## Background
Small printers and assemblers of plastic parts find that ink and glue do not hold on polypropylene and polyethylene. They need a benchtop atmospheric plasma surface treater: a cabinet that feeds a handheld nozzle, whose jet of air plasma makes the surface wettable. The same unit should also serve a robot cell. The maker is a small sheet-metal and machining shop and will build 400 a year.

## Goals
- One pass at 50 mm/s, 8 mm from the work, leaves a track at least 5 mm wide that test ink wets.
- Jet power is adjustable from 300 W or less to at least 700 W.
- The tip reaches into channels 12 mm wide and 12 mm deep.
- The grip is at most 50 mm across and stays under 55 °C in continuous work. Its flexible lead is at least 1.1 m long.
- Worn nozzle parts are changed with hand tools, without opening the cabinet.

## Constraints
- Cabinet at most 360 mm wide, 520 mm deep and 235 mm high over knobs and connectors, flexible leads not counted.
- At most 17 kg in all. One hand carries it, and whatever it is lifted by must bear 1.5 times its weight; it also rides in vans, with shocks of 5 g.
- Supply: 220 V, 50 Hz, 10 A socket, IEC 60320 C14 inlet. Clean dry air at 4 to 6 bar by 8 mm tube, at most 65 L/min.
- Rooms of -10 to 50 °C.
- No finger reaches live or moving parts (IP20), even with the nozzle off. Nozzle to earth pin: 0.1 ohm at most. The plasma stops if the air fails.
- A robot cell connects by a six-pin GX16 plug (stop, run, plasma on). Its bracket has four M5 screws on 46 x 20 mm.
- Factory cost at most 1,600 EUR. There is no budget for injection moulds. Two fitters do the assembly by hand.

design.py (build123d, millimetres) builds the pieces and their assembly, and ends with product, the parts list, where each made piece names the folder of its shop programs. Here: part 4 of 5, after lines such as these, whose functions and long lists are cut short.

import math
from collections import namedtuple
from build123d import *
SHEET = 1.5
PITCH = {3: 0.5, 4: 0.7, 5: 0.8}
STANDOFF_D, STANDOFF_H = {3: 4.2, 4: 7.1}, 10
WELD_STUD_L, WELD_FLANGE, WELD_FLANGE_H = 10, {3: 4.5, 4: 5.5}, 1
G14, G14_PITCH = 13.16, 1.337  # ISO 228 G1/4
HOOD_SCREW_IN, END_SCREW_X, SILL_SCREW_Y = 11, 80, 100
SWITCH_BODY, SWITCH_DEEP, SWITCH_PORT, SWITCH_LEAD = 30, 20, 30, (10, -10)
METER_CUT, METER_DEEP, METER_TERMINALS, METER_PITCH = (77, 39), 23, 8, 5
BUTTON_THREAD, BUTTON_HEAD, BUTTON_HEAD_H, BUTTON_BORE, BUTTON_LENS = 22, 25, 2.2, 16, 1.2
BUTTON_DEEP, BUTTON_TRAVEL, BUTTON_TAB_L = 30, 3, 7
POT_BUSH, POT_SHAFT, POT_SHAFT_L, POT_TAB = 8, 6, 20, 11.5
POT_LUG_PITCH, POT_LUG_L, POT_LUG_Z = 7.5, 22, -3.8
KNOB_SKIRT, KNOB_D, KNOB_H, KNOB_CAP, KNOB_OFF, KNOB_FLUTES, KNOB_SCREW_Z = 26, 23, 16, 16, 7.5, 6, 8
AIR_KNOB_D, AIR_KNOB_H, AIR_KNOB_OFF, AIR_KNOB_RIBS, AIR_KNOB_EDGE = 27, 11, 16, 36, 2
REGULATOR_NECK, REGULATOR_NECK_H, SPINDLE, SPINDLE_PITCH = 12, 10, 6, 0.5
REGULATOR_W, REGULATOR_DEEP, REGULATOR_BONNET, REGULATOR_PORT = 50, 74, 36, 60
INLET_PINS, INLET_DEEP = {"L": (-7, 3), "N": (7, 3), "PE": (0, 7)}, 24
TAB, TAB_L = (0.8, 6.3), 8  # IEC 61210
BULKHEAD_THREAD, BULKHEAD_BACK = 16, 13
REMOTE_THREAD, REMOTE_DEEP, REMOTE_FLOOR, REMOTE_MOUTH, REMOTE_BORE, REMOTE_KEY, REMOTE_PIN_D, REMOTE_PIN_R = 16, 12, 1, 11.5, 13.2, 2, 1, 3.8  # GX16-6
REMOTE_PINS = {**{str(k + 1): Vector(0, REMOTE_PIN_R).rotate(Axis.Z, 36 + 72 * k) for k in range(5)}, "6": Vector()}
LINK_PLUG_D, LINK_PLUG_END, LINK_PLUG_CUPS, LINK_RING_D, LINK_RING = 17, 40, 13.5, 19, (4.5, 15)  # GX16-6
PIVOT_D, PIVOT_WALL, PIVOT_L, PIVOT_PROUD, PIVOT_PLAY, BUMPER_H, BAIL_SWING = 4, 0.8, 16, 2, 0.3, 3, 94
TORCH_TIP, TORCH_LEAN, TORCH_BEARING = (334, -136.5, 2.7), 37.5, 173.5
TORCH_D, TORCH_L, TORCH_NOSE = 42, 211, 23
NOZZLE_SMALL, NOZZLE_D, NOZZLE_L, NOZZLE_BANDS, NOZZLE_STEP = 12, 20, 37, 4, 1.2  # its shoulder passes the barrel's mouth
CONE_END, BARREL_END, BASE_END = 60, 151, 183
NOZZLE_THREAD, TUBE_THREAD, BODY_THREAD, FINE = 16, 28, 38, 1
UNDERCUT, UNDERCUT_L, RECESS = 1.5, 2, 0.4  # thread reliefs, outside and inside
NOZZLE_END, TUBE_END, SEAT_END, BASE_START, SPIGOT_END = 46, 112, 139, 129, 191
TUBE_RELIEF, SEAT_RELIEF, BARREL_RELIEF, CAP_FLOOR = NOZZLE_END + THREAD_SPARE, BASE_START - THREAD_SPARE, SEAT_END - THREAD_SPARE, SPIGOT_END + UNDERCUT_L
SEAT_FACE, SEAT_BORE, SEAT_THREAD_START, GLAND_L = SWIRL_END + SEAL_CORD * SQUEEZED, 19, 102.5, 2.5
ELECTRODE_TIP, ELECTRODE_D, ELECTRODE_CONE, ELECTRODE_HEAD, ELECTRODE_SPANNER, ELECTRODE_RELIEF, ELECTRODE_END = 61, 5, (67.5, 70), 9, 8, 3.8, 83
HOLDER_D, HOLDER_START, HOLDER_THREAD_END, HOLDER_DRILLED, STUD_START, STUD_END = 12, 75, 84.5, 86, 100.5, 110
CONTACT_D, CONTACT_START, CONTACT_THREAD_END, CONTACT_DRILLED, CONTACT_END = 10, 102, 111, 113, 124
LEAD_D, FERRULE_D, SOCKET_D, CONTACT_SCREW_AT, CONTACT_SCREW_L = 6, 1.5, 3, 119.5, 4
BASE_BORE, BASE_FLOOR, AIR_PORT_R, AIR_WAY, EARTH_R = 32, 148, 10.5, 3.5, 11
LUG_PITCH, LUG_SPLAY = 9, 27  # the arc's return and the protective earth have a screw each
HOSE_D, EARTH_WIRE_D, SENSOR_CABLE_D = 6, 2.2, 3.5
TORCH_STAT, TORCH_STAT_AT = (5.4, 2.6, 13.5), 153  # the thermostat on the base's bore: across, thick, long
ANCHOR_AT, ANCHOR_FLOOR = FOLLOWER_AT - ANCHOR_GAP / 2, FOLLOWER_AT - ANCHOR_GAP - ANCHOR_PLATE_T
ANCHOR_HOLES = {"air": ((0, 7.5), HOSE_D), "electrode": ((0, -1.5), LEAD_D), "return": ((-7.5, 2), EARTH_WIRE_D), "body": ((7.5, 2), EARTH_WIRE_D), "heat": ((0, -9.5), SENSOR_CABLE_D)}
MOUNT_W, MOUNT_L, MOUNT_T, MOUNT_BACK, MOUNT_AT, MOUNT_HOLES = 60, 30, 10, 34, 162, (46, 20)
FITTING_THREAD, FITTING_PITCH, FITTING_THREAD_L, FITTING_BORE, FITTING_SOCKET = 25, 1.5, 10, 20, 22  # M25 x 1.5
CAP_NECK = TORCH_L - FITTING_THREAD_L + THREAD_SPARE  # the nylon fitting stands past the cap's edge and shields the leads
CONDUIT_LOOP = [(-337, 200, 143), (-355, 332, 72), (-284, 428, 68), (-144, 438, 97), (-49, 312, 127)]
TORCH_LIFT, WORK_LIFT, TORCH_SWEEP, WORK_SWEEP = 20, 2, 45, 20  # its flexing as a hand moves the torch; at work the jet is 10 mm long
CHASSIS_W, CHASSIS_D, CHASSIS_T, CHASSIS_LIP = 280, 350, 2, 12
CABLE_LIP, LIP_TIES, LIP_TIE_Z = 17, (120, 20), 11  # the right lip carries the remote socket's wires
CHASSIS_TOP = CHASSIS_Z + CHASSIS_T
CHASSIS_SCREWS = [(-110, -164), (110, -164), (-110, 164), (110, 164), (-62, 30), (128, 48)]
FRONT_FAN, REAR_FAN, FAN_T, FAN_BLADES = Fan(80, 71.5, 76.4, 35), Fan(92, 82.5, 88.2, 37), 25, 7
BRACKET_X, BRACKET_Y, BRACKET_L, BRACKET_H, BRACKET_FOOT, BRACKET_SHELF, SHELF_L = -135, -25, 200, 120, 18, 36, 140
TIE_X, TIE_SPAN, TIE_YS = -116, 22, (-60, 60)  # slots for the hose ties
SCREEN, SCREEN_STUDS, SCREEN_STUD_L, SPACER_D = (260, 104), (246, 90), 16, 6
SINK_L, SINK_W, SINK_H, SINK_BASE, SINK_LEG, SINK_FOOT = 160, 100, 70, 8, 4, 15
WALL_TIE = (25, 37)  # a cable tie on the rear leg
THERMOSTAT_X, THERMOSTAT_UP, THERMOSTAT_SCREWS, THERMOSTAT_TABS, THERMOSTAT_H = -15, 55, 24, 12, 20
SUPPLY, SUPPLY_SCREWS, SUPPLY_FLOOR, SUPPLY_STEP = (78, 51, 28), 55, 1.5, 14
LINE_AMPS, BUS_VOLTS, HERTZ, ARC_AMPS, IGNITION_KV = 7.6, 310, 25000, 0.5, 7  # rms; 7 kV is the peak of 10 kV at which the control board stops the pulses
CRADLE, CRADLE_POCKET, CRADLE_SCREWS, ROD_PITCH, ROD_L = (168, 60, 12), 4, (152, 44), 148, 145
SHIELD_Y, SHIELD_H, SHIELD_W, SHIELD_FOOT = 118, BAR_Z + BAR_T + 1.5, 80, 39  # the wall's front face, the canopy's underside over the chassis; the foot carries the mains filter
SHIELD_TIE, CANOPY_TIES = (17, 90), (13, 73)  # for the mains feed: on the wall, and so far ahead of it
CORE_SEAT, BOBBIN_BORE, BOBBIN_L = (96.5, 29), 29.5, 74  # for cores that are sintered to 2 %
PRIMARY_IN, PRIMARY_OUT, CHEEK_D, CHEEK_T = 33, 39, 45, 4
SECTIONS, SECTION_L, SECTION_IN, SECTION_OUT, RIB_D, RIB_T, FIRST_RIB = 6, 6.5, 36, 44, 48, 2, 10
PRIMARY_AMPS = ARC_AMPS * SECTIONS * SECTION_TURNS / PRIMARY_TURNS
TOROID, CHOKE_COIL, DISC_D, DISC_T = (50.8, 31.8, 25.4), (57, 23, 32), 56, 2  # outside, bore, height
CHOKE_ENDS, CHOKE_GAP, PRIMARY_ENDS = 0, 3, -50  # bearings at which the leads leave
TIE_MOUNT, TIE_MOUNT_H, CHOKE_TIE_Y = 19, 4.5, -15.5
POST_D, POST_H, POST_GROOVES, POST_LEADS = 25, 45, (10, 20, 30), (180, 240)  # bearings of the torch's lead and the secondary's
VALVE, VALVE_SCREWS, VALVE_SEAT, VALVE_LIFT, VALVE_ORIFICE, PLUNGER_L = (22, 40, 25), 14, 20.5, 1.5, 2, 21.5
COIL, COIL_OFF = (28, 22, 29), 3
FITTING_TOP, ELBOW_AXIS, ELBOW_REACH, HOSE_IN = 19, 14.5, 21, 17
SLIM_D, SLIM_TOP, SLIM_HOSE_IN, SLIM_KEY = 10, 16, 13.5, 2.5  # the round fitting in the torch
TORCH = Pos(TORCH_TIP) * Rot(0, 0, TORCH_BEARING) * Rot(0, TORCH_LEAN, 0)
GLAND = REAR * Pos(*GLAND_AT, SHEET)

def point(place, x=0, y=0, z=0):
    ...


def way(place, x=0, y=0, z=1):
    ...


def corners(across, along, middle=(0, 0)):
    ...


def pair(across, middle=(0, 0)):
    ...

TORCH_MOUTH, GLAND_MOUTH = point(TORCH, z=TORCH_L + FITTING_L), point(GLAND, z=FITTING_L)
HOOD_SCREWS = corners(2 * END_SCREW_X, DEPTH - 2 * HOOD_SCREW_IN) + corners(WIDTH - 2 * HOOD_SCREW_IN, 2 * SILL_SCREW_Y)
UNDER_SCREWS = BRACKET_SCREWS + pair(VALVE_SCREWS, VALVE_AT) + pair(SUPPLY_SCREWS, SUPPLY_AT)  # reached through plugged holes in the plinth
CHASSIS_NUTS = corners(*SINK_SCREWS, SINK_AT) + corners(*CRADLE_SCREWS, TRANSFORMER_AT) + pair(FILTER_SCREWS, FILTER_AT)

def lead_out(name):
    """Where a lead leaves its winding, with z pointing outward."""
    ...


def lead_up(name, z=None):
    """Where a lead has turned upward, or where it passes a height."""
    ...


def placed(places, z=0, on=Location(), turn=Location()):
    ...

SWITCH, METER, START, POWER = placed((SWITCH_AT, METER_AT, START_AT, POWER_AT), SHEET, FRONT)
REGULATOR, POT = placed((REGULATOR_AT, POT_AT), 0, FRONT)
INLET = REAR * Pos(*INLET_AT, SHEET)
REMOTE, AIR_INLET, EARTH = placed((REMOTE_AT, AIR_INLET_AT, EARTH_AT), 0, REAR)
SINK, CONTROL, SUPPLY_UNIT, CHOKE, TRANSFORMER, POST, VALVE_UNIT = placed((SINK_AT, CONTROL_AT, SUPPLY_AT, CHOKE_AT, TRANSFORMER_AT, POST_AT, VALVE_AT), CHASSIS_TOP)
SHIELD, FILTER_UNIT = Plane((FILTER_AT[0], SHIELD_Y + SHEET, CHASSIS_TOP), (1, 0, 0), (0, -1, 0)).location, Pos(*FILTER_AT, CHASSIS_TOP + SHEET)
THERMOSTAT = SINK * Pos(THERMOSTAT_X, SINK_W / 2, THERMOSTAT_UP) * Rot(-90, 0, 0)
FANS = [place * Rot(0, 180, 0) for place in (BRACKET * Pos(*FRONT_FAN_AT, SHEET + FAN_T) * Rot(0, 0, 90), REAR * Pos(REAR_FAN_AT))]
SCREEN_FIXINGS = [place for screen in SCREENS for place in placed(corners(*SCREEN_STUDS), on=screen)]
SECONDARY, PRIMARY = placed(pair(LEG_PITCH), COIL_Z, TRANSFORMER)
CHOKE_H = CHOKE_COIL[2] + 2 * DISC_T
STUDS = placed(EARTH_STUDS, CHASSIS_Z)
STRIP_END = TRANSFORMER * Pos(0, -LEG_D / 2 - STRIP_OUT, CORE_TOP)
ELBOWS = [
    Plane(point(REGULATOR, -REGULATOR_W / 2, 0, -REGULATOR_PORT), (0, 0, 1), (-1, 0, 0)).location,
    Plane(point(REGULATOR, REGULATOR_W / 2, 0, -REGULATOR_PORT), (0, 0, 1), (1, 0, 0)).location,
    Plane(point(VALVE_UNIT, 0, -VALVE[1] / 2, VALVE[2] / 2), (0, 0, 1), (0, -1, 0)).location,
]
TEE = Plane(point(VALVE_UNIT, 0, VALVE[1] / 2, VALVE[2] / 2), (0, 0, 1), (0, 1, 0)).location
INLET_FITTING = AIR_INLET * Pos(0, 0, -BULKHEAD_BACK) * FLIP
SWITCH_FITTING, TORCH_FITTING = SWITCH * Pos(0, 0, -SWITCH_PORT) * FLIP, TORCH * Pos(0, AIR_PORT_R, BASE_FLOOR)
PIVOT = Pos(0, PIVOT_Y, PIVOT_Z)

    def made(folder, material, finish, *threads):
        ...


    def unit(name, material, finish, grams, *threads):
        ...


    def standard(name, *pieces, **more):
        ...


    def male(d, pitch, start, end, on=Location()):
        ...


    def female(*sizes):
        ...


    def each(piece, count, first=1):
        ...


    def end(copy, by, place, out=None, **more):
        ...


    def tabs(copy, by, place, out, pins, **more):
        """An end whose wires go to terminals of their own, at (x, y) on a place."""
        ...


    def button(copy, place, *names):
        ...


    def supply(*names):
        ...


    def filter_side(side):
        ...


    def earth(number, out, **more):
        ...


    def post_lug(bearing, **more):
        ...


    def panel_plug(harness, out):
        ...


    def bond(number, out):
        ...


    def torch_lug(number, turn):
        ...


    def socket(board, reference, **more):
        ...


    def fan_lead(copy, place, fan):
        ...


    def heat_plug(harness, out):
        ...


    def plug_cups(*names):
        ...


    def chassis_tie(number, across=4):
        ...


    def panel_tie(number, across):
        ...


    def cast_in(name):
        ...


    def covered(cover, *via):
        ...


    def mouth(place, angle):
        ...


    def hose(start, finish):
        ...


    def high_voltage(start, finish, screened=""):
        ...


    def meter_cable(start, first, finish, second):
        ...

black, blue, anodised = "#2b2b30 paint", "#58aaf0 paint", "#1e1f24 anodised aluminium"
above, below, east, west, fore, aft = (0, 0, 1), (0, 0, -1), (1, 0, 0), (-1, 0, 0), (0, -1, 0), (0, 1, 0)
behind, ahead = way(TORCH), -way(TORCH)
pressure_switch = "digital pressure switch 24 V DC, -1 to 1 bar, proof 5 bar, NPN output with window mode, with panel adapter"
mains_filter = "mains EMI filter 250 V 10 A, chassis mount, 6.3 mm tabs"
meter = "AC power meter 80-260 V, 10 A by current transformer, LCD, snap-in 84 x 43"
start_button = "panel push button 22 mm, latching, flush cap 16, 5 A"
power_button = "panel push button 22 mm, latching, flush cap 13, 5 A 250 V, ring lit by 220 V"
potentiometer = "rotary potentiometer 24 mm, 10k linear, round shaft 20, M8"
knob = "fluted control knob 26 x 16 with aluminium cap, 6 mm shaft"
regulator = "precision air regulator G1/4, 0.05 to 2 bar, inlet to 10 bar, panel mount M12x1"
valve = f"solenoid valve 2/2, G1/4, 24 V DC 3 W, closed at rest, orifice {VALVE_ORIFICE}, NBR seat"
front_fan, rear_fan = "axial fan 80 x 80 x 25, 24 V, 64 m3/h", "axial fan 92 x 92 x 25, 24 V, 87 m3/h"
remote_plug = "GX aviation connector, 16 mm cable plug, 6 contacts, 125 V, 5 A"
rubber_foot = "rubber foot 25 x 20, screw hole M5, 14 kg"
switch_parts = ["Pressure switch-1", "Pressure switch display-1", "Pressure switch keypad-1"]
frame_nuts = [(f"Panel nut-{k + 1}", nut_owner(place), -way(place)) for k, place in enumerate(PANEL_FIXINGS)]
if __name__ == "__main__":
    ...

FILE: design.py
    frame_nuts += [(f"Hood nut-{k + 1}", f"End frame-{1 + (y > 0)}" if abs(x) == END_SCREW_X else f"Sill-{1 + (x < 0)}", above) for k, (x, y) in enumerate(HOOD_SCREWS)]
    side_panels = ["Side panel-1", "Intake panel-1"]
    frame_pieces = [*each("End frame", 2), *each("Sill", 2), *each("Header", 2)]

    product = {
        "name": "Atmospheric plasma surface treater with hand torch",
        "yearly": 400,
        "pieces": {
            "Plinth": made("plinth", "steel DC01", black),
            "Foot rail": made("foot_rail", "steel DC01", black),
            "End frame": made("end_frame", "steel DC01", black),
            "Sill": made("sill", "steel DC01", black),
            "Header": made("header", "steel DC01", black),
            "Roof": made("roof", "steel DC01", black),
            "Roof rib": made("roof_rib", "steel DC01", black),
            "Front panel": made("front_panel", "steel DC01", blue),
            "Rear panel": made("rear_panel", "steel DC01", blue),
            "Side panel": made("side_panel", "steel DC01", blue),
            "Intake panel": made("intake_panel", "steel DC01", blue),
            "Intake collar": made("intake_collar", "foam", "dark grey foam"),  # soft, closed cells
            "Dust screen": made("dust_screen", "foam", "black foam"),  # open cells, 20 to the inch
            "Screen gasket": made("screen_gasket", "foam", "dark grey foam"),  # closed cells
            "Screen frame": made("screen_frame", "galvanised steel DX51D", "zinc steel"),
            "Handle bezel": made("handle_bezel", "steel DC01", black),
            "Handle pan": made("handle_pan", "stainless steel 304", "stainless steel"),
            "Handle bail": made("handle_bail", "aluminium 6061-T6", "aluminium"),
            "Chassis": made("chassis", "aluminium 5052-H32", "aluminium"),
            "Fan bracket": made("fan_bracket", "galvanised steel DX51D", "zinc steel"),
            "Heat sink": made("heat_sink", "aluminium 6063-T6", "aluminium"),
            "Power board": made("power_board", "FR4", "green plastic"),
            "Control board": made("control_board", "FR4", "green plastic"),
            "Cradle": made("cradle", "G10 laminate", "#b9c06a plastic", *[female(5, PITCH[5], CRADLE[2], 0, place) for place in placed(pair(ROD_PITCH))]),
            "Clamp bar": made("clamp_bar", "G10 laminate", "#b9c06a plastic"),
            "Transformer shield": made("transformer_shield", "aluminium 5052-H32", "aluminium"),
            "Core cushion": made("core_cushion", "rubber EPDM", "black rubber"),
            "Core strip": made("core_strip", "copper", "copper"),
            "Primary bobbin": made("primary_bobbin", "G10 laminate", "#b9c06a plastic"),
            "Primary winding": made("primary_winding", "copper winding", "copper"),
            "Secondary bobbin": made("secondary_bobbin", "G10 laminate", "#b9c06a plastic"),
            "Secondary winding": made("secondary_winding", "copper winding", "copper"),
            "Sense winding": made("sense_winding", "copper winding", "copper"),
            "Potting cup": made("potting_cup", "G10 laminate", "#b9c06a plastic"),
            "Potting": made("potting", "cast epoxy", "#5a2a1c plastic"),
            "Choke winding": made("choke_winding", "copper winding", "copper"),
            "Choke disc": made("choke_disc", "G10 laminate", "#b9c06a plastic"),
            "Nozzle": made("nozzle", "stainless steel 316", "stainless steel", male(NOZZLE_THREAD, FINE, NOZZLE_L + UNDERCUT_L, NOZZLE_END)),
            "Discharge tube": made("discharge_tube", "stainless steel 304", "stainless steel", female(NOZZLE_THREAD, FINE, NOZZLE_L, TUBE_RELIEF), female(TUBE_THREAD, FINE, TUBE_END, SEAT_THREAD_START)),
            "Ceramic liner": made("ceramic_liner", "ceramic Al2O3", "white ceramic"),
            "Swirl ring": made("swirl_ring", "ceramic Al2O3", "white ceramic"),
            "Electrode": made("electrode", "copper", "chrome", male(5, PITCH[5], HOLDER_START + UNDERCUT_L, ELECTRODE_END)),
            "Electrode holder": made("electrode_holder", "brass C360", "brass", female(5, PITCH[5], HOLDER_START, HOLDER_THREAD_END), male(5, PITCH[5], STUD_START, STUD_END)),
            "Contact block": made("contact_block", "brass C360", "brass", female(5, PITCH[5], CONTACT_START, CONTACT_THREAD_END)),
            "Insulating sleeve": made("insulating_sleeve", "PTFE", "white plastic"),
            "Insulator seat": made("insulator_seat", "stainless steel 303", "stainless steel", male(TUBE_THREAD, FINE, TUBE_END - UNDERCUT_L, SEAT_THREAD_START), female(TUBE_THREAD, FINE, SEAT_END - GLAND_L, SEAT_RELIEF)),
            "Torch base": made("torch_base", "aluminium 6061-T6", anodised, male(TUBE_THREAD, FINE, SEAT_END - GLAND_L, BASE_START), male(BODY_THREAD, FINE, BARREL_END - UNDERCUT_L, SEAT_END), male(BODY_THREAD, FINE, BASE_END + UNDERCUT_L, SPIGOT_END)),
            "Barrel": made("barrel", "aluminium 6061-T6", anodised, female(BODY_THREAD, FINE, BARREL_END, BARREL_RELIEF)),
            "Rear cap": made("rear_cap", "aluminium 6061-T6", anodised, female(BODY_THREAD, FINE, BASE_END, SPIGOT_END), female(FITTING_THREAD, FITTING_PITCH, TORCH_L, CAP_NECK)),
            "Anchor rubber": made("anchor_rubber", "rubber NBR", "black rubber"),
            "Anchor plate": made("anchor_plate", "acetal (POM)", "white plastic"),
            "Anchor follower": made("anchor_follower", "acetal (POM)", "white plastic"),
            "Mounting block": made("mounting_block", "aluminium 6061-T6", anodised, *[female(5, PITCH[5], 0, MOUNT_T, place) for place in placed(corners(*MOUNT_HOLES))]),

            "Conduit": {**unit("corrugated conduit AD25, 20 bore, nylon", "PA6", "black plastic", 110), "flexible": True},
            "Conduit fitting": unit("push-in conduit fitting AD25, M25x1.5", "PA6", "black plastic", 17, male(FITTING_THREAD, FITTING_PITCH, 0, -FITTING_THREAD_L)),
            "Lead grip": unit("strain-relief insert for an M25 fitting, 12 mm bundle", "rubber NBR", "black rubber", 2.6),
            "Pressure switch": unit(pressure_switch, "PBT", "white plastic", 42, female(5, PITCH[5], -SWITCH_PORT, 6 - SWITCH_PORT)),
            "Pressure switch display": unit(pressure_switch, "PC", "#30343c plastic", 1),
            "Pressure switch keypad": unit(pressure_switch, "PBT", "#86a8d0 plastic", 0.3),
            "Pressure switch clip": unit("panel clip for a 31 mm pressure switch", "acetal (POM)", "white plastic", 3),
            "Power meter": unit(meter, "ABS V0", "black plastic", 55),
            "Power meter display": unit(meter, "PC", "#4c5666 plastic", 4),
            "Power meter key": unit(meter, "ABS V0", "#2c62d0 plastic", 0.1),
            "Start button": unit(start_button, "stainless steel 304", "stainless steel", 29, male(BUTTON_THREAD, 1, 0, -16)),
            "Start button cap": unit(start_button, "stainless steel 304", "stainless steel", 4),
            "Power button": unit(power_button, "stainless steel 304", "stainless steel", 29, male(BUTTON_THREAD, 1, 0, -16)),
            "Power button lens": unit(power_button, "PC", "dark grey plastic", 0.4),
            "Power button cap": unit(power_button, "stainless steel 304", "stainless steel", 3),
            "Button nut": unit("hex lock nut M22x1, 26 across flats, 2.5 high", "brass", "nickel", 4, female(BUTTON_THREAD, 1, 0, 2.5)),
            "Potentiometer": unit(potentiometer, "zinc steel", "zinc steel", 20, male(POT_BUSH, 0.75, 1, 8)),
            "Potentiometer shaft": unit(potentiometer, "aluminium", "aluminium", 2),
            "Potentiometer nut": unit("hex panel nut M8x0.75, 11 across flats, 2.5 high", "brass", "nickel", 1.2, female(POT_BUSH, 0.75, 0, 2.5)),
            "Power knob": unit(knob, "bakelite", "black plastic", 9, female(3, PITCH[3], KNOB_D / 2, POT_SHAFT / 2, Pos(0, 0, KNOB_SCREW_Z) * Rot(90, 0, 0))),
            "Power knob cap": unit(knob, "aluminium", "aluminium", 0.4),
            "Regulator": unit(regulator, "aluminium", "dark grey paint", 280, male(REGULATOR_NECK, 1, 0, REGULATOR_NECK_H), female(SPINDLE, SPINDLE_PITCH, REGULATOR_NECK_H, -14),
                              *[female(G14, G14_PITCH, REGULATOR_W / 2, REGULATOR_W / 2 - 10, Pos(0, 0, -REGULATOR_PORT) * Rot(0, turn, 0)) for turn in (90, -90)]),
            "Regulator knob": unit(regulator, "ABS", "#c9c9cb plastic", 12, male(SPINDLE, SPINDLE_PITCH, AIR_KNOB_OFF, -10)),
            "Regulator nut": unit("hex panel nut M12x1, 17 across flats, 4 high", "brass", "nickel", 4.5, female(REGULATOR_NECK, 1, 0, 4)),
            "Mains inlet": unit("IEC appliance inlet C14, 10 A, with fuse, screwed, 6.3 mm tabs", "PA6", "black plastic", 18),
            "Remote socket": unit("GX aviation connector, 16 mm panel socket, 6 pins, 125 V, 5 A", "zinc", "nickel", 12, male(REMOTE_THREAD, 1, 0, REMOTE_MOUTH)),
            "Remote plug": unit(remote_plug, "zinc alloy, nickel plated", "nickel", 17.6),
            "Remote plug ring": unit(remote_plug, "zinc alloy, nickel plated", "nickel", 5.8, female(REMOTE_THREAD, 1, LINK_RING[0], LINK_RING[1] - 2)),
            "Air inlet": unit("push-in bulkhead fitting M16x1, 8 mm tube to G1/4 female, 10 bar", "brass", "nickel", 42, male(BULKHEAD_THREAD, 1, 0, 17), female(G14, G14_PITCH, -BULKHEAD_BACK, -3)),
            "Bulkhead nut": unit("hex lock nut M16x1, 19 across flats, 2.5 high", "brass", "nickel", 2.4, female(16, 1, 0, 2.5)),
            "Fitting nut": unit("hex lock nut M25x1.5, 30 across flats, 3.5 high", "brass", "nickel", 9.5, female(FITTING_THREAD, FITTING_PITCH, 0, 3.5)),
            "Inlet fitting": unit("push-in pneumatic fitting G1/4, 6 mm tube, straight, 10 bar", "brass", "nickel", 22, male(G14, G14_PITCH, 0, -7)),
            "Air connector": unit("push-in pneumatic fitting M5, 6 mm tube, straight, 10 bar", "brass", "nickel", 11, male(5, PITCH[5], 0, -4)),
            "Torch air fitting": unit("push-in pneumatic fitting M5, 6 mm tube, straight, round body 10 with inner hexagon, 10 bar", "brass", "nickel", 6, male(5, PITCH[5], 0, -4)),
            "Air elbow": unit("push-in elbow G1/4, 6 mm tube, swivelling, 10 bar", "brass", "black plastic", 21, male(G14, G14_PITCH, 0, -7)),
            "Air tee": unit("push-in run tee G1/4, 6 mm tube, swivelling, 10 bar", "brass", "black plastic", 24, male(G14, G14_PITCH, 0, -7)),
            "Valve body": unit(valve, "aluminium", "aluminium", 62, *[female(4, PITCH[4], 0, 8, place) for place in placed(pair(VALVE_SCREWS))],
                               *[female(G14, G14_PITCH, VALVE[1] / 2, VALVE[1] / 2 - 9, Pos(0, 0, VALVE[2] / 2) * Rot(turn, 0, 0)) for turn in (90, -90)]),
            "Valve coil": unit(valve, "PA6 over copper", "black plastic", 65),
            "Valve plunger": unit(valve, "stainless steel 430", "stainless steel", 8),
            "Fan frame": unit(front_fan, "pbt, glass-filled", "black plastic", 43.5),
            "Fan rotor": unit(front_fan, "pbt, glass-filled, on a steel ring magnet", "dark grey plastic", 30),
            "Fan leads": unit(front_fan, "copper wire in pvc", "red and black plastic", 0.18),
            "Rear fan frame": unit(rear_fan, "pbt, glass-filled", "black plastic", 49.9),
            "Rear fan rotor": unit(rear_fan, "pbt, glass-filled, on a steel ring magnet", "dark grey plastic", 34.4),
            "Rear fan leads": unit(rear_fan, "copper wire in pvc", "red and black plastic", 0.2),
            "Fan guard": unit("wire finger guard, 92 mm, holes 82.5 square", "steel", "chrome", 20),
            "IGBT": unit("IGBT 650 V 40 A with diode, TO-247", "epoxy", "black plastic", 6),
            "IGBT pad": unit("insulating thermal pad TO-247, 0.3 mm", "silicone", "grey rubber", 0.4),
            "Bridge rectifier": unit("bridge rectifier 1000 V 25 A, GBJ", "epoxy", "black plastic", 7),
            "Thermostat": unit("snap-disc thermostat with fixed flange, opens at 75 C, 250 V 10 A", "phenolic", "black plastic", 6),
            "Torch thermostat": unit("miniature bimetal thermostat 13.5 x 5.4 x 2.4, insulated case, opens at 65 C, 24 V 2 A", "PBT", "white plastic", 0.6),
            "Power supply": unit("enclosed power supply 24 V 25 W, 1.1 A, 78 x 51 x 28", "aluminium", "aluminium", 170, *[female(3, PITCH[3], 0, 3.5, place) for place in placed(pair(SUPPLY_SCREWS))]),
            "Mains filter": unit(mains_filter, "steel", "nickel", 110),
            "Mains filter carrier": unit(mains_filter, "PBT-GF30 V0", "black plastic", 14),
            "Mains filter line": unit(mains_filter, "brass", "nickel", 3),
            "Ferrite core": unit("ferrite U core 94 x 60 x 28, round legs, MnZn", "ferrite MnZn", "dark grey plastic", 485),
            "Choke core": unit("iron powder toroid 50.8 x 31.8 x 25.4", "powder core iron", "red paint", 155),
            "Choke spacer": unit("glass-filled nylon spacer 10 x 5.3 x 32", "PA6-GF30", "black plastic", 2.5),
            "Terminal post": unit("standoff insulator 25 x 45, M4 inserts, 15 kV", "BMC", "#8c2a1e plastic", 42, female(4, PITCH[4], 0, 10), female(4, PITCH[4], POST_H, POST_H - 10)),
            "Post boot": unit("insulating boot for a 25 mm standoff insulator, 15 kV", "silicone", "red rubber", 7),
            "Tie mount": unit("self-adhesive cable tie mount 19 x 19", "PA6", "white plastic", 0.9),
            "Rubber foot": unit(rubber_foot, "rubber", "black rubber", 8.7),
            "Foot washer": unit(rubber_foot, "zinc steel", "zinc steel", 0.8),
            "Hole plug": unit("hole plug 10 mm, flat head 13, panel 0.8 to 3.2", "pa66", "black plastic", 0.5),
            **standard("FOOT 10x3", "Bumper"),
            **standard("ORING 21x2", "Swirl ring seal", material="silicone", finish="red rubber"),
            **standard("ORING 10x1.5", "Sleeve seal", material="silicone", finish="red rubber"),
            **standard("ORING 26.5x1.5", "Seat seal", material="silicone", finish="red rubber"),
            **standard("CLINCH M3", "Panel nut"),
            **standard("CLINCH M4", "Hood nut", "Chassis nut", "Bracket nut", "Fan nut"),
            **standard("CLINCH M5", "Foot nut", "Choke nut"),
            **standard("STANDOFF M3x10", "Board standoff"),
            **standard("STANDOFF M4x10", "Chassis standoff"),
            "Board pillar": unit("male-female hexagon standoff M3 x 10 + 6, 5.5 across flats, brass", "brass", "brass", 2.2, male(3, PITCH[3], 0, -6), female(3, PITCH[3], STANDOFF_H, STANDOFF_H - 6)),
            **standard("STUD M4x16", "Earth stud"),
            **standard("STUD M4x10", "Post stud"),
            **standard("ISO7380 M3x6", "Panel screw", finish="stainless steel"),
            **standard("ISO7380 M4x6", "Hood screw", "Bracket screw", finish="stainless steel"),
            **standard("ISO7380 M4x8", "Chassis screw", "Post screw", "Valve screw", "Filter screw", finish="stainless steel"),
            **standard("ISO7380 M4x10", "Sink screw", "Fan screw", finish="stainless steel"),
            **standard("ISO7380 M4x12", "Handle screw", finish="stainless steel"),
            **standard("ISO7380 M4x16", "Bonding screw", "Guard screw", finish="stainless steel"),
            **standard("ISO4762 M4x12", "Saddle screw"),
            **standard("ISO4762 M4x20", "Cradle screw"),
            **standard("ISO4762 M5x12", "Foot screw"),
            **standard("ISO4762 M5x45", "Choke screw", finish="stainless steel"),
            **standard("ISO7045 M3x5", "Supply screw"),
            **standard("ISO7045 M3x6", "Board screw", "Thermostat screw", "Torch earth screw"),
            **standard("ISO7045 M3x12", "Semiconductor screw"),
            **standard("ISO10642 M3x10", "Inlet screw"),
            **standard(f"ISO4026 M3x{CONTACT_SCREW_L}", "Contact screw"),
            **standard("ISO4026 M3x6", "Knob set screw"),
            "Handle pin": unit(f"slotted spring pin ISO 8752 {PIVOT_D} x {PIVOT_L}, heavy duty, 11.24 kN", "spring steel", "oiled spring steel", 0.9),
            **standard(f"ROD M5x{ROD_L}", "Tie rod", finish="stainless steel"),
            **standard("ISO4032 M3", "Inlet nut"),
            **standard("ISO4032 M4", "Earth nut"),
            **standard("ISO10511 M3", "Screen nut"),
            **standard("ISO10511 M4", "Handle nut", "Guard nut"),
            **standard("ISO7040 M5", "Tie rod nut"),
            "Weld stud": unit("weld stud ISO 13918 PT M4x10", "mild steel", "steel", 1, male(4, PITCH[4], WELD_FLANGE_H, WELD_STUD_L)),
            "Screen stud": unit(f"weld stud ISO 13918 PT M3x{SCREEN_STUD_L}", "mild steel", "steel", 0.9, male(3, PITCH[3], WELD_FLANGE_H, SCREEN_STUD_L)),
            "Screen spacer": unit("round spacer M3 x 6, bore 3.2, outside 6, nylon", "PA6", "white plastic", 0.14),
            **standard("DIN137 M5", "Electrode washer", finish="stainless steel"),  # keeps the ceramic clamped as the holder grows with heat
            **standard("DIN137 M4", "Post washer"),
            **standard("DIN137 M3", "Semiconductor washer"),  # follows the pad as it settles
            "Torch earth washer": unit("toothed lock washer DIN 6798 A, M3", "spring steel", "zinc steel", 0.1),
            "Earth washer": unit("toothed lock washer DIN 6798 A, M4", "spring steel", "zinc steel", 0.2),
            **standard("ISO7089 M5", "Tie rod washer", "Choke washer"),
        },
        "bodies": {
            "cabinet": ["Plinth-1"],
            "conduit": ["Conduit-1"],
            "torch": ["Conduit fitting-2", *each("Saddle screw", 2), *each("Torch earth screw", 2), *each("Torch earth washer", 2),
                      *[f"{piece}-1" for piece in ("Torch base", "Nozzle", "Discharge tube", "Ceramic liner", "Swirl ring", "Electrode", "Electrode washer", "Contact block", "Insulating sleeve", "Insulator seat", "Barrel", "Rear cap",
                                                   "Swirl ring seal", "Sleeve seal", "Seat seal", "Mounting block", "Contact screw", "Anchor rubber", "Anchor plate", "Anchor follower",
                                                   "Torch air fitting", "Electrode holder", "Torch thermostat")]],
            "handle": ["Handle bail-1", *each("Handle pin", 2)],
            "power button": ["Power button cap-1"],
            "start button": ["Start button cap-1"],
            "power knob": ["Potentiometer shaft-1", "Power knob-1", "Power knob cap-1", "Knob set screw-1"],
            "air knob": ["Regulator knob-1"],
            "plunger": ["Valve plunger-1"],
            "front rotor": ["Fan rotor-1"],
            "rear rotor": ["Rear fan rotor-1"],
        },
        # Screws and nuts without a lock nut or spring washer go in with thread locker; the torch's fine threads with conductive anti-seize.
        "joins": [  # the corner welds of plinth, roof and handle pan lie within one piece each, and are not listed
            *[[rail, "Plinth-1", "weld"] for rail in each("Foot rail", 2)],  # spot welds
            *[[strip, post, "weld"] for strip in frame_pieces[2:] for post in frame_pieces[:2]],  # TIG, ground flush
            *[["Roof-1", wall, "weld"] for wall in each("End frame", 2) + each("Header", 2)],  # TIG, ground round
            *[[rib, "Roof-1", "weld"] for rib in each("Roof rib", 2)],  # spot welds, sanded flat on top
            *[[f"Weld stud-{k + 1}", wall, "weld"] for k, wall in enumerate(("Front panel-1", "End frame-2", "End frame-2", *side_panels))],  # by capacitor discharge, which leaves the face unmarked
            *[[f"Screen stud-{k + 1}", side_panels[k // 4], "weld"] for k in range(len(SCREEN_FIXINGS))],
            *[[nut, owner, "press"] for nut, owner, _ in frame_nuts],
            *[[f"Foot nut-{k + 1}", f"Foot rail-{k // 2 + 1}", "press"] for k in range(4)],
            *[[post, "Plinth-1", "press"] for post in each("Chassis standoff", len(CHASSIS_SCREWS))],
            *[[nut, "Chassis-1", "press"] for nut in (*each("Chassis nut", len(CHASSIS_NUTS)), "Choke nut-1", "Post stud-1", *each("Board standoff", 4), *each("Earth stud", len(STUDS)))],
            *[[nut, "Fan bracket-1", "press"] for nut in each("Fan nut", 4) + each("Bracket nut", 3)],
            *[[pin, "Handle bail-1", "press"] for pin in each("Handle pin", 2)],
            *[[pad, "Handle pan-1", "glue"] for pad in each("Bumper", 2)],
            ["Power meter-1", "Front panel-1", "snap"],
            *[[plug, "Plinth-1", "snap"] for plug in each("Hole plug", len(UNDER_SCREWS))],
            *[[part, switch_parts[0], "glue"] for part in switch_parts[1:]],
            ["Power button lens-1", "Power button-1", "press"],
            ["Core cushion-1", "Clamp bar-1", "glue"],  # self-adhesive
            ["Tie mount-1", "Choke disc-2", "glue"],  # self-adhesive
            *[[mount, "Front panel-1", "glue"] for mount in each("Tie mount", 2, 2)],  # self-adhesive
            *[[f"Screen gasket-{k + 1}", panel, "glue"] for k, panel in enumerate(side_panels)],  # self-adhesive
            ["Intake collar-1", "Fan bracket-1", "glue"],  # self-adhesive
            ["Torch thermostat-1", "Torch base-1", "glue"],  # heat-conducting silicone
            ["Pressure switch clip-1", "Pressure switch-1", "clamp"],
            *[[part, "Power board-1", "solder"] for part in (*each("IGBT", 4), "Bridge rectifier-1")],
            ["Primary winding-1", "Primary bobbin-1", "glue"],  # varnish
            ["Choke winding-1", "Choke core-1", "glue"],  # varnish
            ["Potting cup-1", "Secondary bobbin-1", "glue"],  # epoxy paste seals the floor before the resin is poured
            *[["Potting-1", part, "glue"] for part in ("Potting cup-1", "Secondary bobbin-1", "Sense winding-1", *each("Secondary winding", SECTIONS))],
            *[[bobbin, "Ferrite core-1", "glue"] for bobbin in ("Primary bobbin-1", "Secondary bobbin-1")],
            *[["Conduit-1", gland, "snap"] for gland in each("Conduit fitting", 2)],
            ["Lead grip-1", "Conduit fitting-1", "press"],
            ["Post boot-1", "Terminal post-1", "snap"],
        ],
        "joints": [
            # The torch is free within the reach of its 1.3 m conduit
            {"name": "torch sweep", "type": "hinge", "on": "conduit", "moves": "torch", "at": TORCH_MOUTH, "axis": above, "range": [-TORCH_SWEEP, TORCH_SWEEP], "after": {"torch lift": WORK_LIFT}, "flexes": "Conduit-1", "holds_by": "hand"},
            {"name": "torch lift", "type": "hinge", "on": "cabinet", "moves": "conduit", "at": CONDUIT_LOOP[1], "axis": (Vector(CONDUIT_LOOP[1]) - GLAND_MOUTH).normalized(), "range": [0, TORCH_LIFT], "flexes": "Conduit-1", "holds_by": "hand"},
            {"name": "handle", "type": "hinge", "on": "cabinet", "moves": "handle", "at": point(PIVOT), "axis": west, "range": [0, BAIL_SWING], "after": {"torch lift": TORCH_LIFT}, "holds_by": "hand"},
            {"name": "power button", "type": "slide", "on": "cabinet", "moves": "power button", "at": point(POWER), "axis": aft, "range": [0, BUTTON_TRAVEL]},
            {"name": "start button", "type": "slide", "on": "cabinet", "moves": "start button", "at": point(START), "axis": aft, "range": [0, BUTTON_TRAVEL]},
            {"name": "power knob", "type": "hinge", "on": "cabinet", "moves": "power knob", "at": point(POT), "axis": aft, "range": [-150, 150]},
            {"name": "air knob", "type": "screw", "on": "cabinet", "moves": "air knob", "at": point(REGULATOR), "axis": aft, "pitch": SPINDLE_PITCH, "range": [-1080, 1080]},
            {"name": "air valve", "type": "slide", "on": "cabinet", "moves": "plunger", "at": point(VALVE_UNIT, z=VALVE_SEAT), "axis": above, "range": [0, VALVE_LIFT]},
            {"name": "front fan", "type": "hinge", "on": "cabinet", "moves": "front rotor", "at": point(FANS[0]), "axis": west},
            {"name": "rear fan", "type": "hinge", "on": "cabinet", "moves": "rear rotor", "at": point(FANS[1]), "axis": fore},
        ],
        "stops": [
            {"joint": "handle", "at": 0, "between": ["Handle bail-1", "Bumper-1"]},
            {"joint": "handle", "at": BAIL_SWING, "between": ["Handle bail-1", "Handle bezel-1"]},
        ],
        "drives": [
            {"joint": "front fan", "by": ["Fan frame-1", "Fan rotor-1"], "rated": 0.004, "peak": 0.008, "speed": 18000, "brake": False},
            {"joint": "rear fan", "by": ["Rear fan frame-1", "Rear fan rotor-1"], "rated": 0.004, "peak": 0.008, "speed": 16800, "brake": False},
            {"joint": "air valve", "by": ["Valve body-1", "Valve plunger-1"], "rated": 8, "peak": 8, "speed": 75, "brake": False},
        ],
        "tools": [{"on": "Nozzle-1", "at": TORCH_TIP, "payload_kg": 0}],  # the jet does not touch the work
        # Supplies
        #   220 V AC, 7.6 A at full power: inlet with T10A fuse, filter, mains relay, precharge resistor with its bypass relay, and bridge on the power board (inlet leads, mains feed).
        #   220 V AC, 0.3 A: the board's T2A fuse, power button with its lamp, 24 V supply and meter (auxiliary mains, panel mains).
        #   310 V DC, 3 A: the bus on the power board; four IGBTs drive choke and primary at 25 kHz, 10 A rms (primary leads).
        #   2 kV and 0.4 A mean burning: secondary, terminal post, screened torch lead, electrode; back by the torch's return wire to the second stud, where the secondary is earthed.
        #     To strike, the turns give steps of 6.2 kV, and the ballast rings with the 200 pF of screened lead and winding to 10 kV; the gap takes 7.5 kV.
        #   24 V DC, 1.1 A, its minus earthed: the enclosed supply; front fan 0.1 A, control board with valve, relays, sensors and rear fan 0.4 A (24 V harness).
        #   Earth: the inlet to the first stud alone; 24 V supply and transformer core to the third; the front panel to the fourth; rear panel and hood to the fifth, and on from the hood to each side panel;
        #     the torch and its lead's screen to the sixth. The plinth has its six clinched standoffs; the handle and the panels' metal fittings bear on patches that are masked from the powder.
        #   Air, clean and dry, 4 to 6 bar: inlet, regulator, valve, torch (air hoses, torch lead). 1.2 bar at the regulator drives 55 L/min through the valve's orifice and leaves 0.57 bar at the tee.
        #     30 L/min pass the swirl ring; 25 L/min sweep the gap between discharge tube and barrel, and leave round the nozzle.
        #     The pressure switch conducts from 0.45 to 0.7 bar only: a hose that comes off lies under that window; a kinked hose, a clogged swirl ring or clogged jacket holes over it.
        # Loads and sensors
        #   Front fan: straight from the 24 V terminals, by the 24 V harness. Rear fan: J4 of the control board, by the remote harness.
        #   Valve coil: transistor Q1 and J3 of the control board, by the valve harness.
        #   Thermostats on the heat sink and in the torch's base, in series: J2, by the valve harness and the torch lead; either drops the mains relays and the restart relay.
        #   Start button and potentiometer: J5; pressure switch: J6; by the panel harness.
        #   Remote socket: stop loop on pins 1 and 2, run contact on 3 and 4, arc-on contact on 5 and 6; J4, by the remote harness.
        #   Gate transformers, current transformer and relay coils on the power board: J7, by the board link.
        #   Sense winding: J8, by the sense leads; overvoltage stops the pulses, and current at under 1.3 kV is a short or a flashover.
        #   Power meter: switched line and the board's current transformer, by auxiliary mains and panel mains.
        #   After a loss of power, a thermal trip or a remote stop, nothing lights until start has been released and pressed again.
        #   After 0.1 s of a short, or 2 s without air or arc, nothing lights until start or the run contact has opened and closed again.
        #   The run contact lies in series with the start button: the arc needs both, and either stops it. For work by hand the remote plug links the run contact, and the extractor's flow switch closes the stop loop.
        #   The power button and the stop loop drop the mains relays. Every cover needs a tool, so none has an interlock.
        "harnesses": [  # ring lugs lie under their washers; their thickness is left out, and the order has their nuts and screws on before the wiring
            {"name": "24 V harness", "after": "Bracket screw-1",
             "ends": {"supply": supply("+V", "-V"), "control": socket("Control", "J1"), "fan": fan_lead("Fan frame-1", FANS[0], FRONT_FAN)},
             "holds": {"tie": chassis_tie(0)},
             "runs": [{"via": ["supply", 0, point(SINK, 62, 66, 15), point(SINK, 52, 59, 14), point(SINK, -72, 58, 12), point(SINK, -88, 66, 10), "tie"], "dressed": True}, ["tie", 95, (-110, 32, 66), (-110, 8, 91), "fan"],
                      covered("grey sleeve", "supply", 75, (47, 1, 66), (58, -8, 78), (73, -18, 87), "control")],
             "wires": [[net, f"supply.{terminal}", f"{name}.{pin}", f"{size} {colour}", amps] for name, size, amps in (("fan", "AWG24", 0.1), ("control", "AWG22", 0.4))
                       for net, terminal, pin, colour in (("+24V", "+V", 1, "red"), ("GND", "-V", 2, "black"))]},
            {"name": "Supply earth", "after": "Bracket screw-1",
             "ends": {"supply": supply("-V", "PE"), "stud": earth(3, fore)},
             "runs": [["supply", 40, "stud"]],
             "wires": [["PE", "supply.PE", "stud.1", "0.75 mm2 green-yellow"], ["GND>PE", "supply.-V", "stud.1", "0.75 mm2 green-yellow"]]},
            {"name": "Core earth", "after": "Bracket screw-1",
             "ends": {"strip": end("Core strip-1", "solder", STRIP_END, fore), "stud": earth(3, west)},
             "runs": [["strip", 145, (48, 50, 170), (46, 52, 100), (38, 48, 62), "stud"]],
             "wires": [["PE", "strip.1", "stud.1", "0.75 mm2 green-yellow"]]},
            {"name": "Front earth", "after": "Bracket screw-1",
             "ends": {"stud": earth(4, east), "panel": bond(1, (0.9, 0, -0.4))},
             "runs": [["stud", 150, (-50, -148, 54), (-42, -178, 58), "panel"]],
             "wires": [["PE", "stud.1", "panel.1", "1.5 mm2 green-yellow"]]},
            {"name": "Mains feed", "after": "Bracket screw-1",
             "ends": {"filter": filter_side(-1), "power": socket("Power", "J1", out=aft)},
             "holds": {"wall": {"tie": "Transformer shield-1", "at": point(SHIELD, *SHIELD_TIE, -3), "along": above},
                       **{name: {"tie": "Transformer shield-1", "at": point(SHIELD, SHIELD_TIE[0], SHIELD_H + SHEET + 3, z), "along": fore} for name, z in zip(("rear tie", "front tie"), CANOPY_TIES)}},
             "runs": [covered("twisted", "filter", 92, "wall", 76, (92, 127, 182), "rear tie", 60, "front tie", 115, (66, 26, 160), "power")],
             "wires": [["L", "filter.L", "power.1", "1 mm2 brown", LINE_AMPS], ["N", "filter.N", "power.2", "1 mm2 blue", LINE_AMPS]]},
            {"name": "Primary leads", "after": "Bracket screw-1",
             "ends": {"power": socket("Power", "J4", out=east),
                      "choke": end("Choke winding-1", "lead", CHOKE * Rot(0, 0, CHOKE_ENDS) * Pos(CHOKE_COIL[0] / 2, 0, CHOKE_H / 2) * Rot(0, 90, 0), row=aft, pitch=CHOKE_GAP),
                      **{name: end("Primary winding-1", "lead", PRIMARY * Rot(0, 0, PRIMARY_ENDS) * Pos(PRIMARY_OUT / 2, 0, z) * Rot(0, 90, 0)) for name, z in (("start", 2 * CHEEK_T), ("finish", BOBBIN_L - 2 * CHEEK_T))}},
             "holds": {"fork": {"at": (112, 0, 124), "along": aft}},
             "runs": [covered("twisted", "power", 115, "fork"), ["fork", 85, "finish"], ["fork", 85, (135, 20, 97), "choke"], ["choke", 85, (135, 42, 74), "start"]],
             "wires": [[net, start, finish, "1.5 mm2 silicone white", PRIMARY_AMPS] for net, start, finish in (("CHOKE", "power.2", "choke.1"), ("LINK", "choke.2", "start.1"), ("PRIMARY", "finish.1", "power.1"))]},
            {"name": "Secondary lead", "after": "Bracket screw-1",
             "ends": {"secondary": end("Secondary winding-1", "lead", SECONDARY * lead_out("live")),
                      "joint": {"by": "splice", "at": point(SECONDARY * lead_up("live"), z=5), "along": above}, "post": post_lug(POST_LEADS[1])},
             "holds": {"resin": cast_in("live")},
             "runs": [["secondary", 14, "joint"], ["joint", 43, "resin", 150, (1, 109, 172), (-22, 106, 140), "post"]],
             "wires": [["HV", "secondary.1", "joint.1", "AWG24 PTFE red", ARC_AMPS]],  # the winding's own end, cast in with its joint
             "cables": [high_voltage("joint", "post")]},
            {"name": "Sense leads", "after": "Bracket screw-1",
             "ends": {"winding": end("Sense winding-1", "lead", SECONDARY * lead_out("sense"), row=way(lead_out("sense"), *aft), pitch=1.2), "control": socket("Control", "J8", fitted_in_place=True)},  # crimped after potting
             "holds": {"tie": {"tie": "Tie mount-1", "at": point(CHOKE, 0, CHOKE_TIE_Y, CHOKE_H + TIE_MOUNT_H + 1.5), "along": east}},
             "runs": [covered("twisted", "winding", 128, (36, 62, 156), (50, 58, 154), (66, 40, 126), "tie", 55, (116, -6, 88), "control")],
             "wires": [["TURNS", "winding.1", "control.1", "AWG24 PTFE white", 0.01], ["GND", "winding.2", "control.3", "AWG24 PTFE black", 0.01]]},
            {"name": "Valve harness", "after": "Bracket screw-1",
             "ends": {"coil": end("Valve coil-1", "lead", VALVE_UNIT * Pos(COIL_OFF + COIL[0] / 2, 0, VALVE[2] + COIL[2] / 2), east, row=aft, pitch=3),
                      "thermostat": tabs("Thermostat-1", "flag 6.3", THERMOSTAT * Pos(0, 3, THERMOSTAT_H - TAB_L / 2), below, dict(zip("12", pair(THERMOSTAT_TABS)))),
                      "heat": socket("Control", "J2"), "valve": socket("Control", "J3"), "plug": heat_plug("Torch lead", fore)},
             "holds": {"tie": {"tie": "Heat sink-1", "at": point(SINK, WALL_TIE[0], SINK_W / 2 + 2, WALL_TIE[1]), "along": east}, "fork": {"at": (88, -12, 100), "along": east},
                       "branch": {"at": (-54, 22, 84), "along": fore}},
             "runs": [["coil", 38, "branch"], ["plug", 55, "branch"], ["branch", 80, (-40, -2, 80), "tie"], ["thermostat", 55, "tie"], ["tie", 90, "fork"], ["fork", 45, "heat"], ["fork", 50, "valve"]],
             "wires": [["VCC", "valve.1", "coil.1", "AWG24 red", 0.13], ["VALVE", "valve.2", "coil.2", "AWG24 black", 0.13],
                       ["VCC", "heat.1", "thermostat.1", "AWG22 orange", 0.05], ["SINK_COOL", "heat.2", "thermostat.2", "AWG22 orange", 0.05],
                       ["SINK_COOL", "heat.3", "plug.1", "AWG24 white", 0.05], ["COOL", "heat.4", "plug.2", "AWG24 brown", 0.05]]},
            {"name": "Board link", "after": "Bracket screw-1",
             "ends": {"control": socket("Control", "J7"), "drive": socket("Power", "J6"), "relay": socket("Power", "J5")},
             "holds": {"fork": {"at": (64, -122, 154), "along": (-1, 0.4, 0.4)}},
             "runs": [covered("twisted", "control", 95, "fork"), covered("twisted", "fork", 45, "drive"), ["fork", 65, "relay"]],
             "wires": [[net, f"control.{k + 1}", pin, f"AWG24 {colour}", 0.1] for k, (net, pin, colour) in enumerate((
                 ("SENSE1", "drive.1", "white"), ("SENSE2", "drive.2", "grey"), ("DRIVE_A", "drive.3", "yellow"), ("DRIVE_B", "drive.4", "violet"),
                 ("BYPASS", "relay.1", "blue"), ("SAFE", "relay.2", "orange"), ("GND", "relay.3", "black")))]},

            {"name": "Auxiliary mains", "after": "Choke screw-1",  # tied down before the inverter goes over it
             "ends": {"power": socket("Power", "J2", out=aft, after="Sink screw-1"), "current": socket("Power", "J3", keyed="red housing", after="Sink screw-1"),
                      "supply": supply("N", "L"), "plug": panel_plug("Panel mains", below)},
             "holds": {"fork": {"at": (54, 10, 94), "along": (0.2, -0.5, -0.8)}, "rear tie": chassis_tie(1, 7), "front tie": chassis_tie(2, 7)},
             "runs": [covered("sleeve", "power", 80, (22, 14, 120), "fork"), ["current", 140, (6, -26, 160), (26, 0, 146), (42, 16, 120), "fork"], covered("sleeve", "supply", 60, (45, 32, 87), "fork"),
                      covered("sleeve", "fork", 75, (65, -12, 62), "rear tie", 55, "front tie", 100, (65, -114, 58), (52, -138, 60), "plug")],
             "wires": [["L_FUSED", "power.2", "plug.1", "0.5 mm2 brown", 0.3], ["L_SWITCHED", "plug.2", "supply.L", "0.5 mm2 black", 0.3], ["L_SWITCHED", "supply.L", "plug.3", "0.5 mm2 black", 0.01],
                       ["N", "power.1", "supply.N", "0.5 mm2 blue", 0.3], ["N", "supply.N", "plug.4", "0.5 mm2 blue", 0.01]],
             "cables": [meter_cable("current", "12", "plug", "56")]},
            # The front panel is wired on the bench; its three plugs are reached through the open right side, its hoses and earth through the left
            {"name": "Panel mains", "after": "Air connector-1",
             "ends": {"plug": panel_plug("Auxiliary mains", above), "button": button("Power button-1", POWER, "C", "NO", "+", "-"),
                      "meter": end("Power meter-1", "ferrule", METER * Pos(0, 0, -METER_DEEP - METER_TERMINALS), aft, row=east, pitch=METER_PITCH)},
             "holds": {"fork": {"at": (30, -138, 128), "along": above}, "tie": panel_tie(3, 5)},
             "runs": [covered("sleeve", "plug", 21, "fork"), covered("sleeve", "fork", 41, "meter"), covered("sleeve", "fork", 125, (44, -144, 150), (72, -160, 150), (85, -185, 138), "tie"),
                      covered("shrink", "tie", 88, (82, -184, 98), (68, -158, 96), (66, -150, 84), "button")],
             "wires": [["L_FUSED", "plug.1", "button.C", "0.5 mm2 brown", 0.3], ["L_SWITCHED", "button.NO", "plug.2", "0.5 mm2 black", 0.3],
                       ["L_SWITCHED", "plug.3", "meter.1", "0.5 mm2 black", 0.01], ["L_SWITCHED", "meter.1", "button.+", "0.5 mm2 black", 0.01],  # twin ferrules at the meter
                       ["N", "plug.4", "meter.2", "0.5 mm2 blue", 0.01], ["N", "meter.2", "button.-", "0.5 mm2 blue", 0.01]],
             "cables": [meter_cable("plug", "56", "meter", "34")]},
            {"name": "Panel harness", "after": "Air connector-1",
             "ends": {"panel": socket("Control", "J5", after="@front"), "air": socket("Control", "J6", after="@front"), "start": button("Start button-1", START, "C", "NO"),
                      "knob": end("Potentiometer-1", "solder", POT * Pos(0, POT_LUG_L - 2, POT_LUG_Z), aft, row=east, pitch=POT_LUG_PITCH),
                      "switch": end("Pressure switch-1", "lead", SWITCH * Pos(*SWITCH_LEAD, -SWITCH_DEEP), aft, row=east, pitch=1.5)},
             "holds": {"tie": panel_tie(2, 4), "fork": {"at": (96, -144, 102), "along": (0.5, 0, -0.9)}},
             "runs": [covered("grey sleeve", "switch", 90, (-42, -166, 148), (-18, -186, 138), "tie"), covered("twisted", "knob", 60, (14, -180, 126), "tie"), ["tie", 80, (-7, -168, 96), (-10, -152, 84), "start"],
                      covered("grey sleeve", "tie", 150, (4, -176, 88), (30, -157, 94), (54, -147, 112), (78, -144, 118), "fork"), ["fork", 38, "panel"], ["fork", 42, "air"]],
             "wires": [[net, start, finish, f"AWG24 {colour}", 0.03] for net, start, finish, colour in (
                 ("SAFE", "panel.1", "start.C", "orange"), ("RUN", "panel.2", "start.NO", "yellow"),
                 ("POT_HIGH", "panel.3", "knob.1", "violet"), ("WIPER", "panel.4", "knob.2", "white"), ("POT_LOW", "panel.5", "knob.3", "grey"),
                 ("VCC", "air.1", "switch.1", "brown"), ("AIR", "air.2", "switch.2", "black"), ("GND", "air.3", "switch.3", "blue"))]},
            {"name": "Inlet leads", "after": "@rear",
             "ends": {"inlet": tabs("Mains inlet-1", "spade 6.3", INLET * Pos(0, 0, -INLET_DEEP - TAB_L), fore, INLET_PINS), "filter": filter_side(1), "stud": earth(1, aft)},
             "runs": [["inlet", 90, "filter"], ["inlet", 125, (115, 158, 92), "stud"]],
             "wires": [["L", "inlet.L", "filter.L", "1 mm2 brown", LINE_AMPS], ["N", "inlet.N", "filter.N", "1 mm2 blue", LINE_AMPS], ["PE", "inlet.PE", "stud.1", "1.5 mm2 green-yellow"]]},
            {"name": "Secondary return", "after": "Bracket screw-1",
             "ends": {"secondary": end(f"Secondary winding-{SECTIONS}", "lead", SECONDARY * lead_out("earth")), "stud": earth(2, fore)},
             "holds": {"resin": cast_in("earth")},
             "runs": [["secondary", 14, "resin", 150, (-20, 75, 156), (-42, 84, 125), (-54, 110, 62), "stud"]],
             "wires": [["RETURN", "secondary.1", "stud.1", "0.75 mm2 silicone black", ARC_AMPS]]},
            {"name": "Hood earth", "after": "Hood screw-1",
             "ends": {"stud": earth(5, aft), "hood": bond(3, below)},
             "runs": [["stud", 85, (-136, 168, 62), "hood"]],
             "wires": [["PE", "stud.1", "hood.1", "1.5 mm2 green-yellow"]]},
            *[{"name": f"{name} panel earth", "after": "Hood screw-1",
               "ends": {"hood": bond(2 + k, above), "panel": bond(4 + k, above)},
               "runs": [["hood", 120, (side * 150, 166, 160), "panel"]],
               "wires": [["PE", "hood.1", "panel.1", "1.5 mm2 green-yellow"]]} for k, (name, side) in enumerate((("Right", 1), ("Left", -1)))],
            {"name": "Rear earth", "after": "@rear",
             "ends": {"stud": earth(5, east), "panel": end("Bonding screw-1", "ring M4", EARTH, east, row=fore)},
             "runs": [["stud", 130, (-88, 134, 54), (-76, 170, 68), "panel"]],
             "wires": [["PE", "stud.1", "panel.1", "1.5 mm2 green-yellow"]]},
            {"name": "Remote harness", "after": "@rear",
             "ends": {"control": socket("Control", "J4"), "fan": fan_lead("Rear fan frame-1", FANS[1], REAR_FAN),
                      "remote": tabs("Remote socket-1", "solder", REMOTE * Pos(0, 0, -REMOTE_DEEP), fore, REMOTE_PINS)},
             "holds": {"fork": {"at": (116, 170, 72), "along": (0.9, -0.3, -0.2)},
                       **{name: {"tie": "Chassis-1", "at": (CHASSIS_W / 2 + 3, y, CHASSIS_TOP + LIP_TIE_Z + 2), "along": fore} for name, y in zip(("rear tie", "front tie"), LIP_TIES)}},
             "runs": [["remote", 35, "fork"], covered("twisted", "fan", 115, (40, 190, 64), (85, 180, 66), "fork"),
                      covered("grey sleeve", "fork", 70, (138, 155, 64), "rear tie", 102, "front tie", 75, (142, -15, 74), "control")],
             "wires": [[net, f"control.{k + 1}", pin, f"AWG24 {colour}", amps] for k, (net, pin, colour, amps) in enumerate((
                 ("COOL", "remote.1", "orange", 0.05), ("SAFE", "remote.2", "brown", 0.05), ("READY", "remote.3", "yellow", 0.03), ("GO", "remote.4", "violet", 0.03),
                 ("ARC_C", "remote.5", "white", 0.03), ("ARC_E", "remote.6", "grey", 0.03), ("VCC", "fan.1", "red", 0.12), ("GND", "fan.2", "black", 0.12)))]},
            {"name": "Remote links", "after": "Remote plug-1",
             "ends": {"from": plug_cups("4"), "to": plug_cups("3")},
             "runs": [["from", 14, "to"]],
             "wires": [["GO>READY", "from.4", "to.3", "AWG28 PTFE yellow", 0.03]]},
            {"name": "Air hoses", "after": "@rear",
             "ends": {"inlet": end("Inlet fitting-1", "fitting", INLET_FITTING * Pos(0, 0, FITTING_TOP)),
                      "regulator in": end("Air elbow-1", "fitting", mouth(ELBOWS[0], 90)),
                      "regulator out": end("Air elbow-2", "fitting", mouth(ELBOWS[1], 90)),
                      "valve in": end("Air elbow-3", "fitting", mouth(ELBOWS[2], 90)),
                      "branch": end("Air tee-1", "fitting", mouth(TEE, 90)),
                      "switch": end("Air connector-1", "fitting", SWITCH_FITTING * Pos(0, 0, FITTING_TOP))},
             "holds": {name: {"tie": "Fan bracket-1", "at": (TIE_X, y, CHASSIS_TOP + BRACKET_H + HOSE_D), "along": aft} for name, y in zip(("front tie", "rear tie"), TIE_YS)},
             "runs": [["inlet", 140, "rear tie", 125, "front tie", 125, "regulator in"], ["branch", 140, "rear tie"], ["valve in", 150, "front tie"], ["front tie", 150, "regulator out"], ["front tie", 115, "switch"]],
             "cables": [hose("inlet", "regulator in"), hose("regulator out", "valve in"), hose("branch", "switch")]},
            # The torch is wired first, with the lead drawn forward through base and sleeve; anchor, cap and conduit go on over the free ends, which are connected in the cabinet last
            {"name": "Torch lead", "after": "Torch thermostat-1",
             "ends": {"valve out": end("Air tee-1", "fitting", mouth(TEE, 0), after="Lead grip-1"),
                      "post": post_lug(POST_LEADS[0], after="Lead grip-1"),
                      "screen": {"by": "strip", "at": point(GLAND, z=-FITTING_THREAD_L - 5), "along": aft},  # the core goes on in its 30 kV insulation; in the torch the screen ends 40 mm short of the ferrule
                      "screen stud": earth(6, fore, after="Lead grip-1"),
                      "return stud": earth(2, aft, after="Lead grip-1"), "earth stud": earth(6, aft, after="Lead grip-1"),
                      "air": end("Torch air fitting-1", "fitting", TORCH_FITTING * Pos(0, 0, SLIM_TOP)),
                      "electrode": end("Contact block-1", "ferrule", TORCH * Pos(0, 0, CONTACT_END), after="Contact screw-1"),
                      "return": torch_lug(1, LUG_SPLAY), "body": torch_lug(2, -LUG_SPLAY), "plug": {**heat_plug("Valve harness", aft), "fitted_in_place": True},
                      "heat": end("Torch thermostat-1", "lead", TORCH * Pos(0, (TORCH_STAT[1] - BASE_BORE) / 2, TORCH_STAT_AT + TORCH_STAT[2]), row=way(TORCH, *east), pitch=2)},
             "holds": {"gland": {"by": "Lead grip-1", "at": point(GLAND, z=-FITTING_THREAD_L / 2), "along": aft},
                       "conduit in": {"by": "Conduit-1", "at": GLAND_MOUTH, "along": aft},  # the conduit takes a pull on the torch; it only guides the bundle, which is gripped beyond both its ends
                       "conduit out": {"by": "Conduit-1", "at": TORCH_MOUTH, "along": ahead},
                       **{f"{name} anchor": {"by": "Anchor rubber-1", "at": point(TORCH, *place, ANCHOR_AT), "along": ahead} for name, (place, _) in ANCHOR_HOLES.items()}},
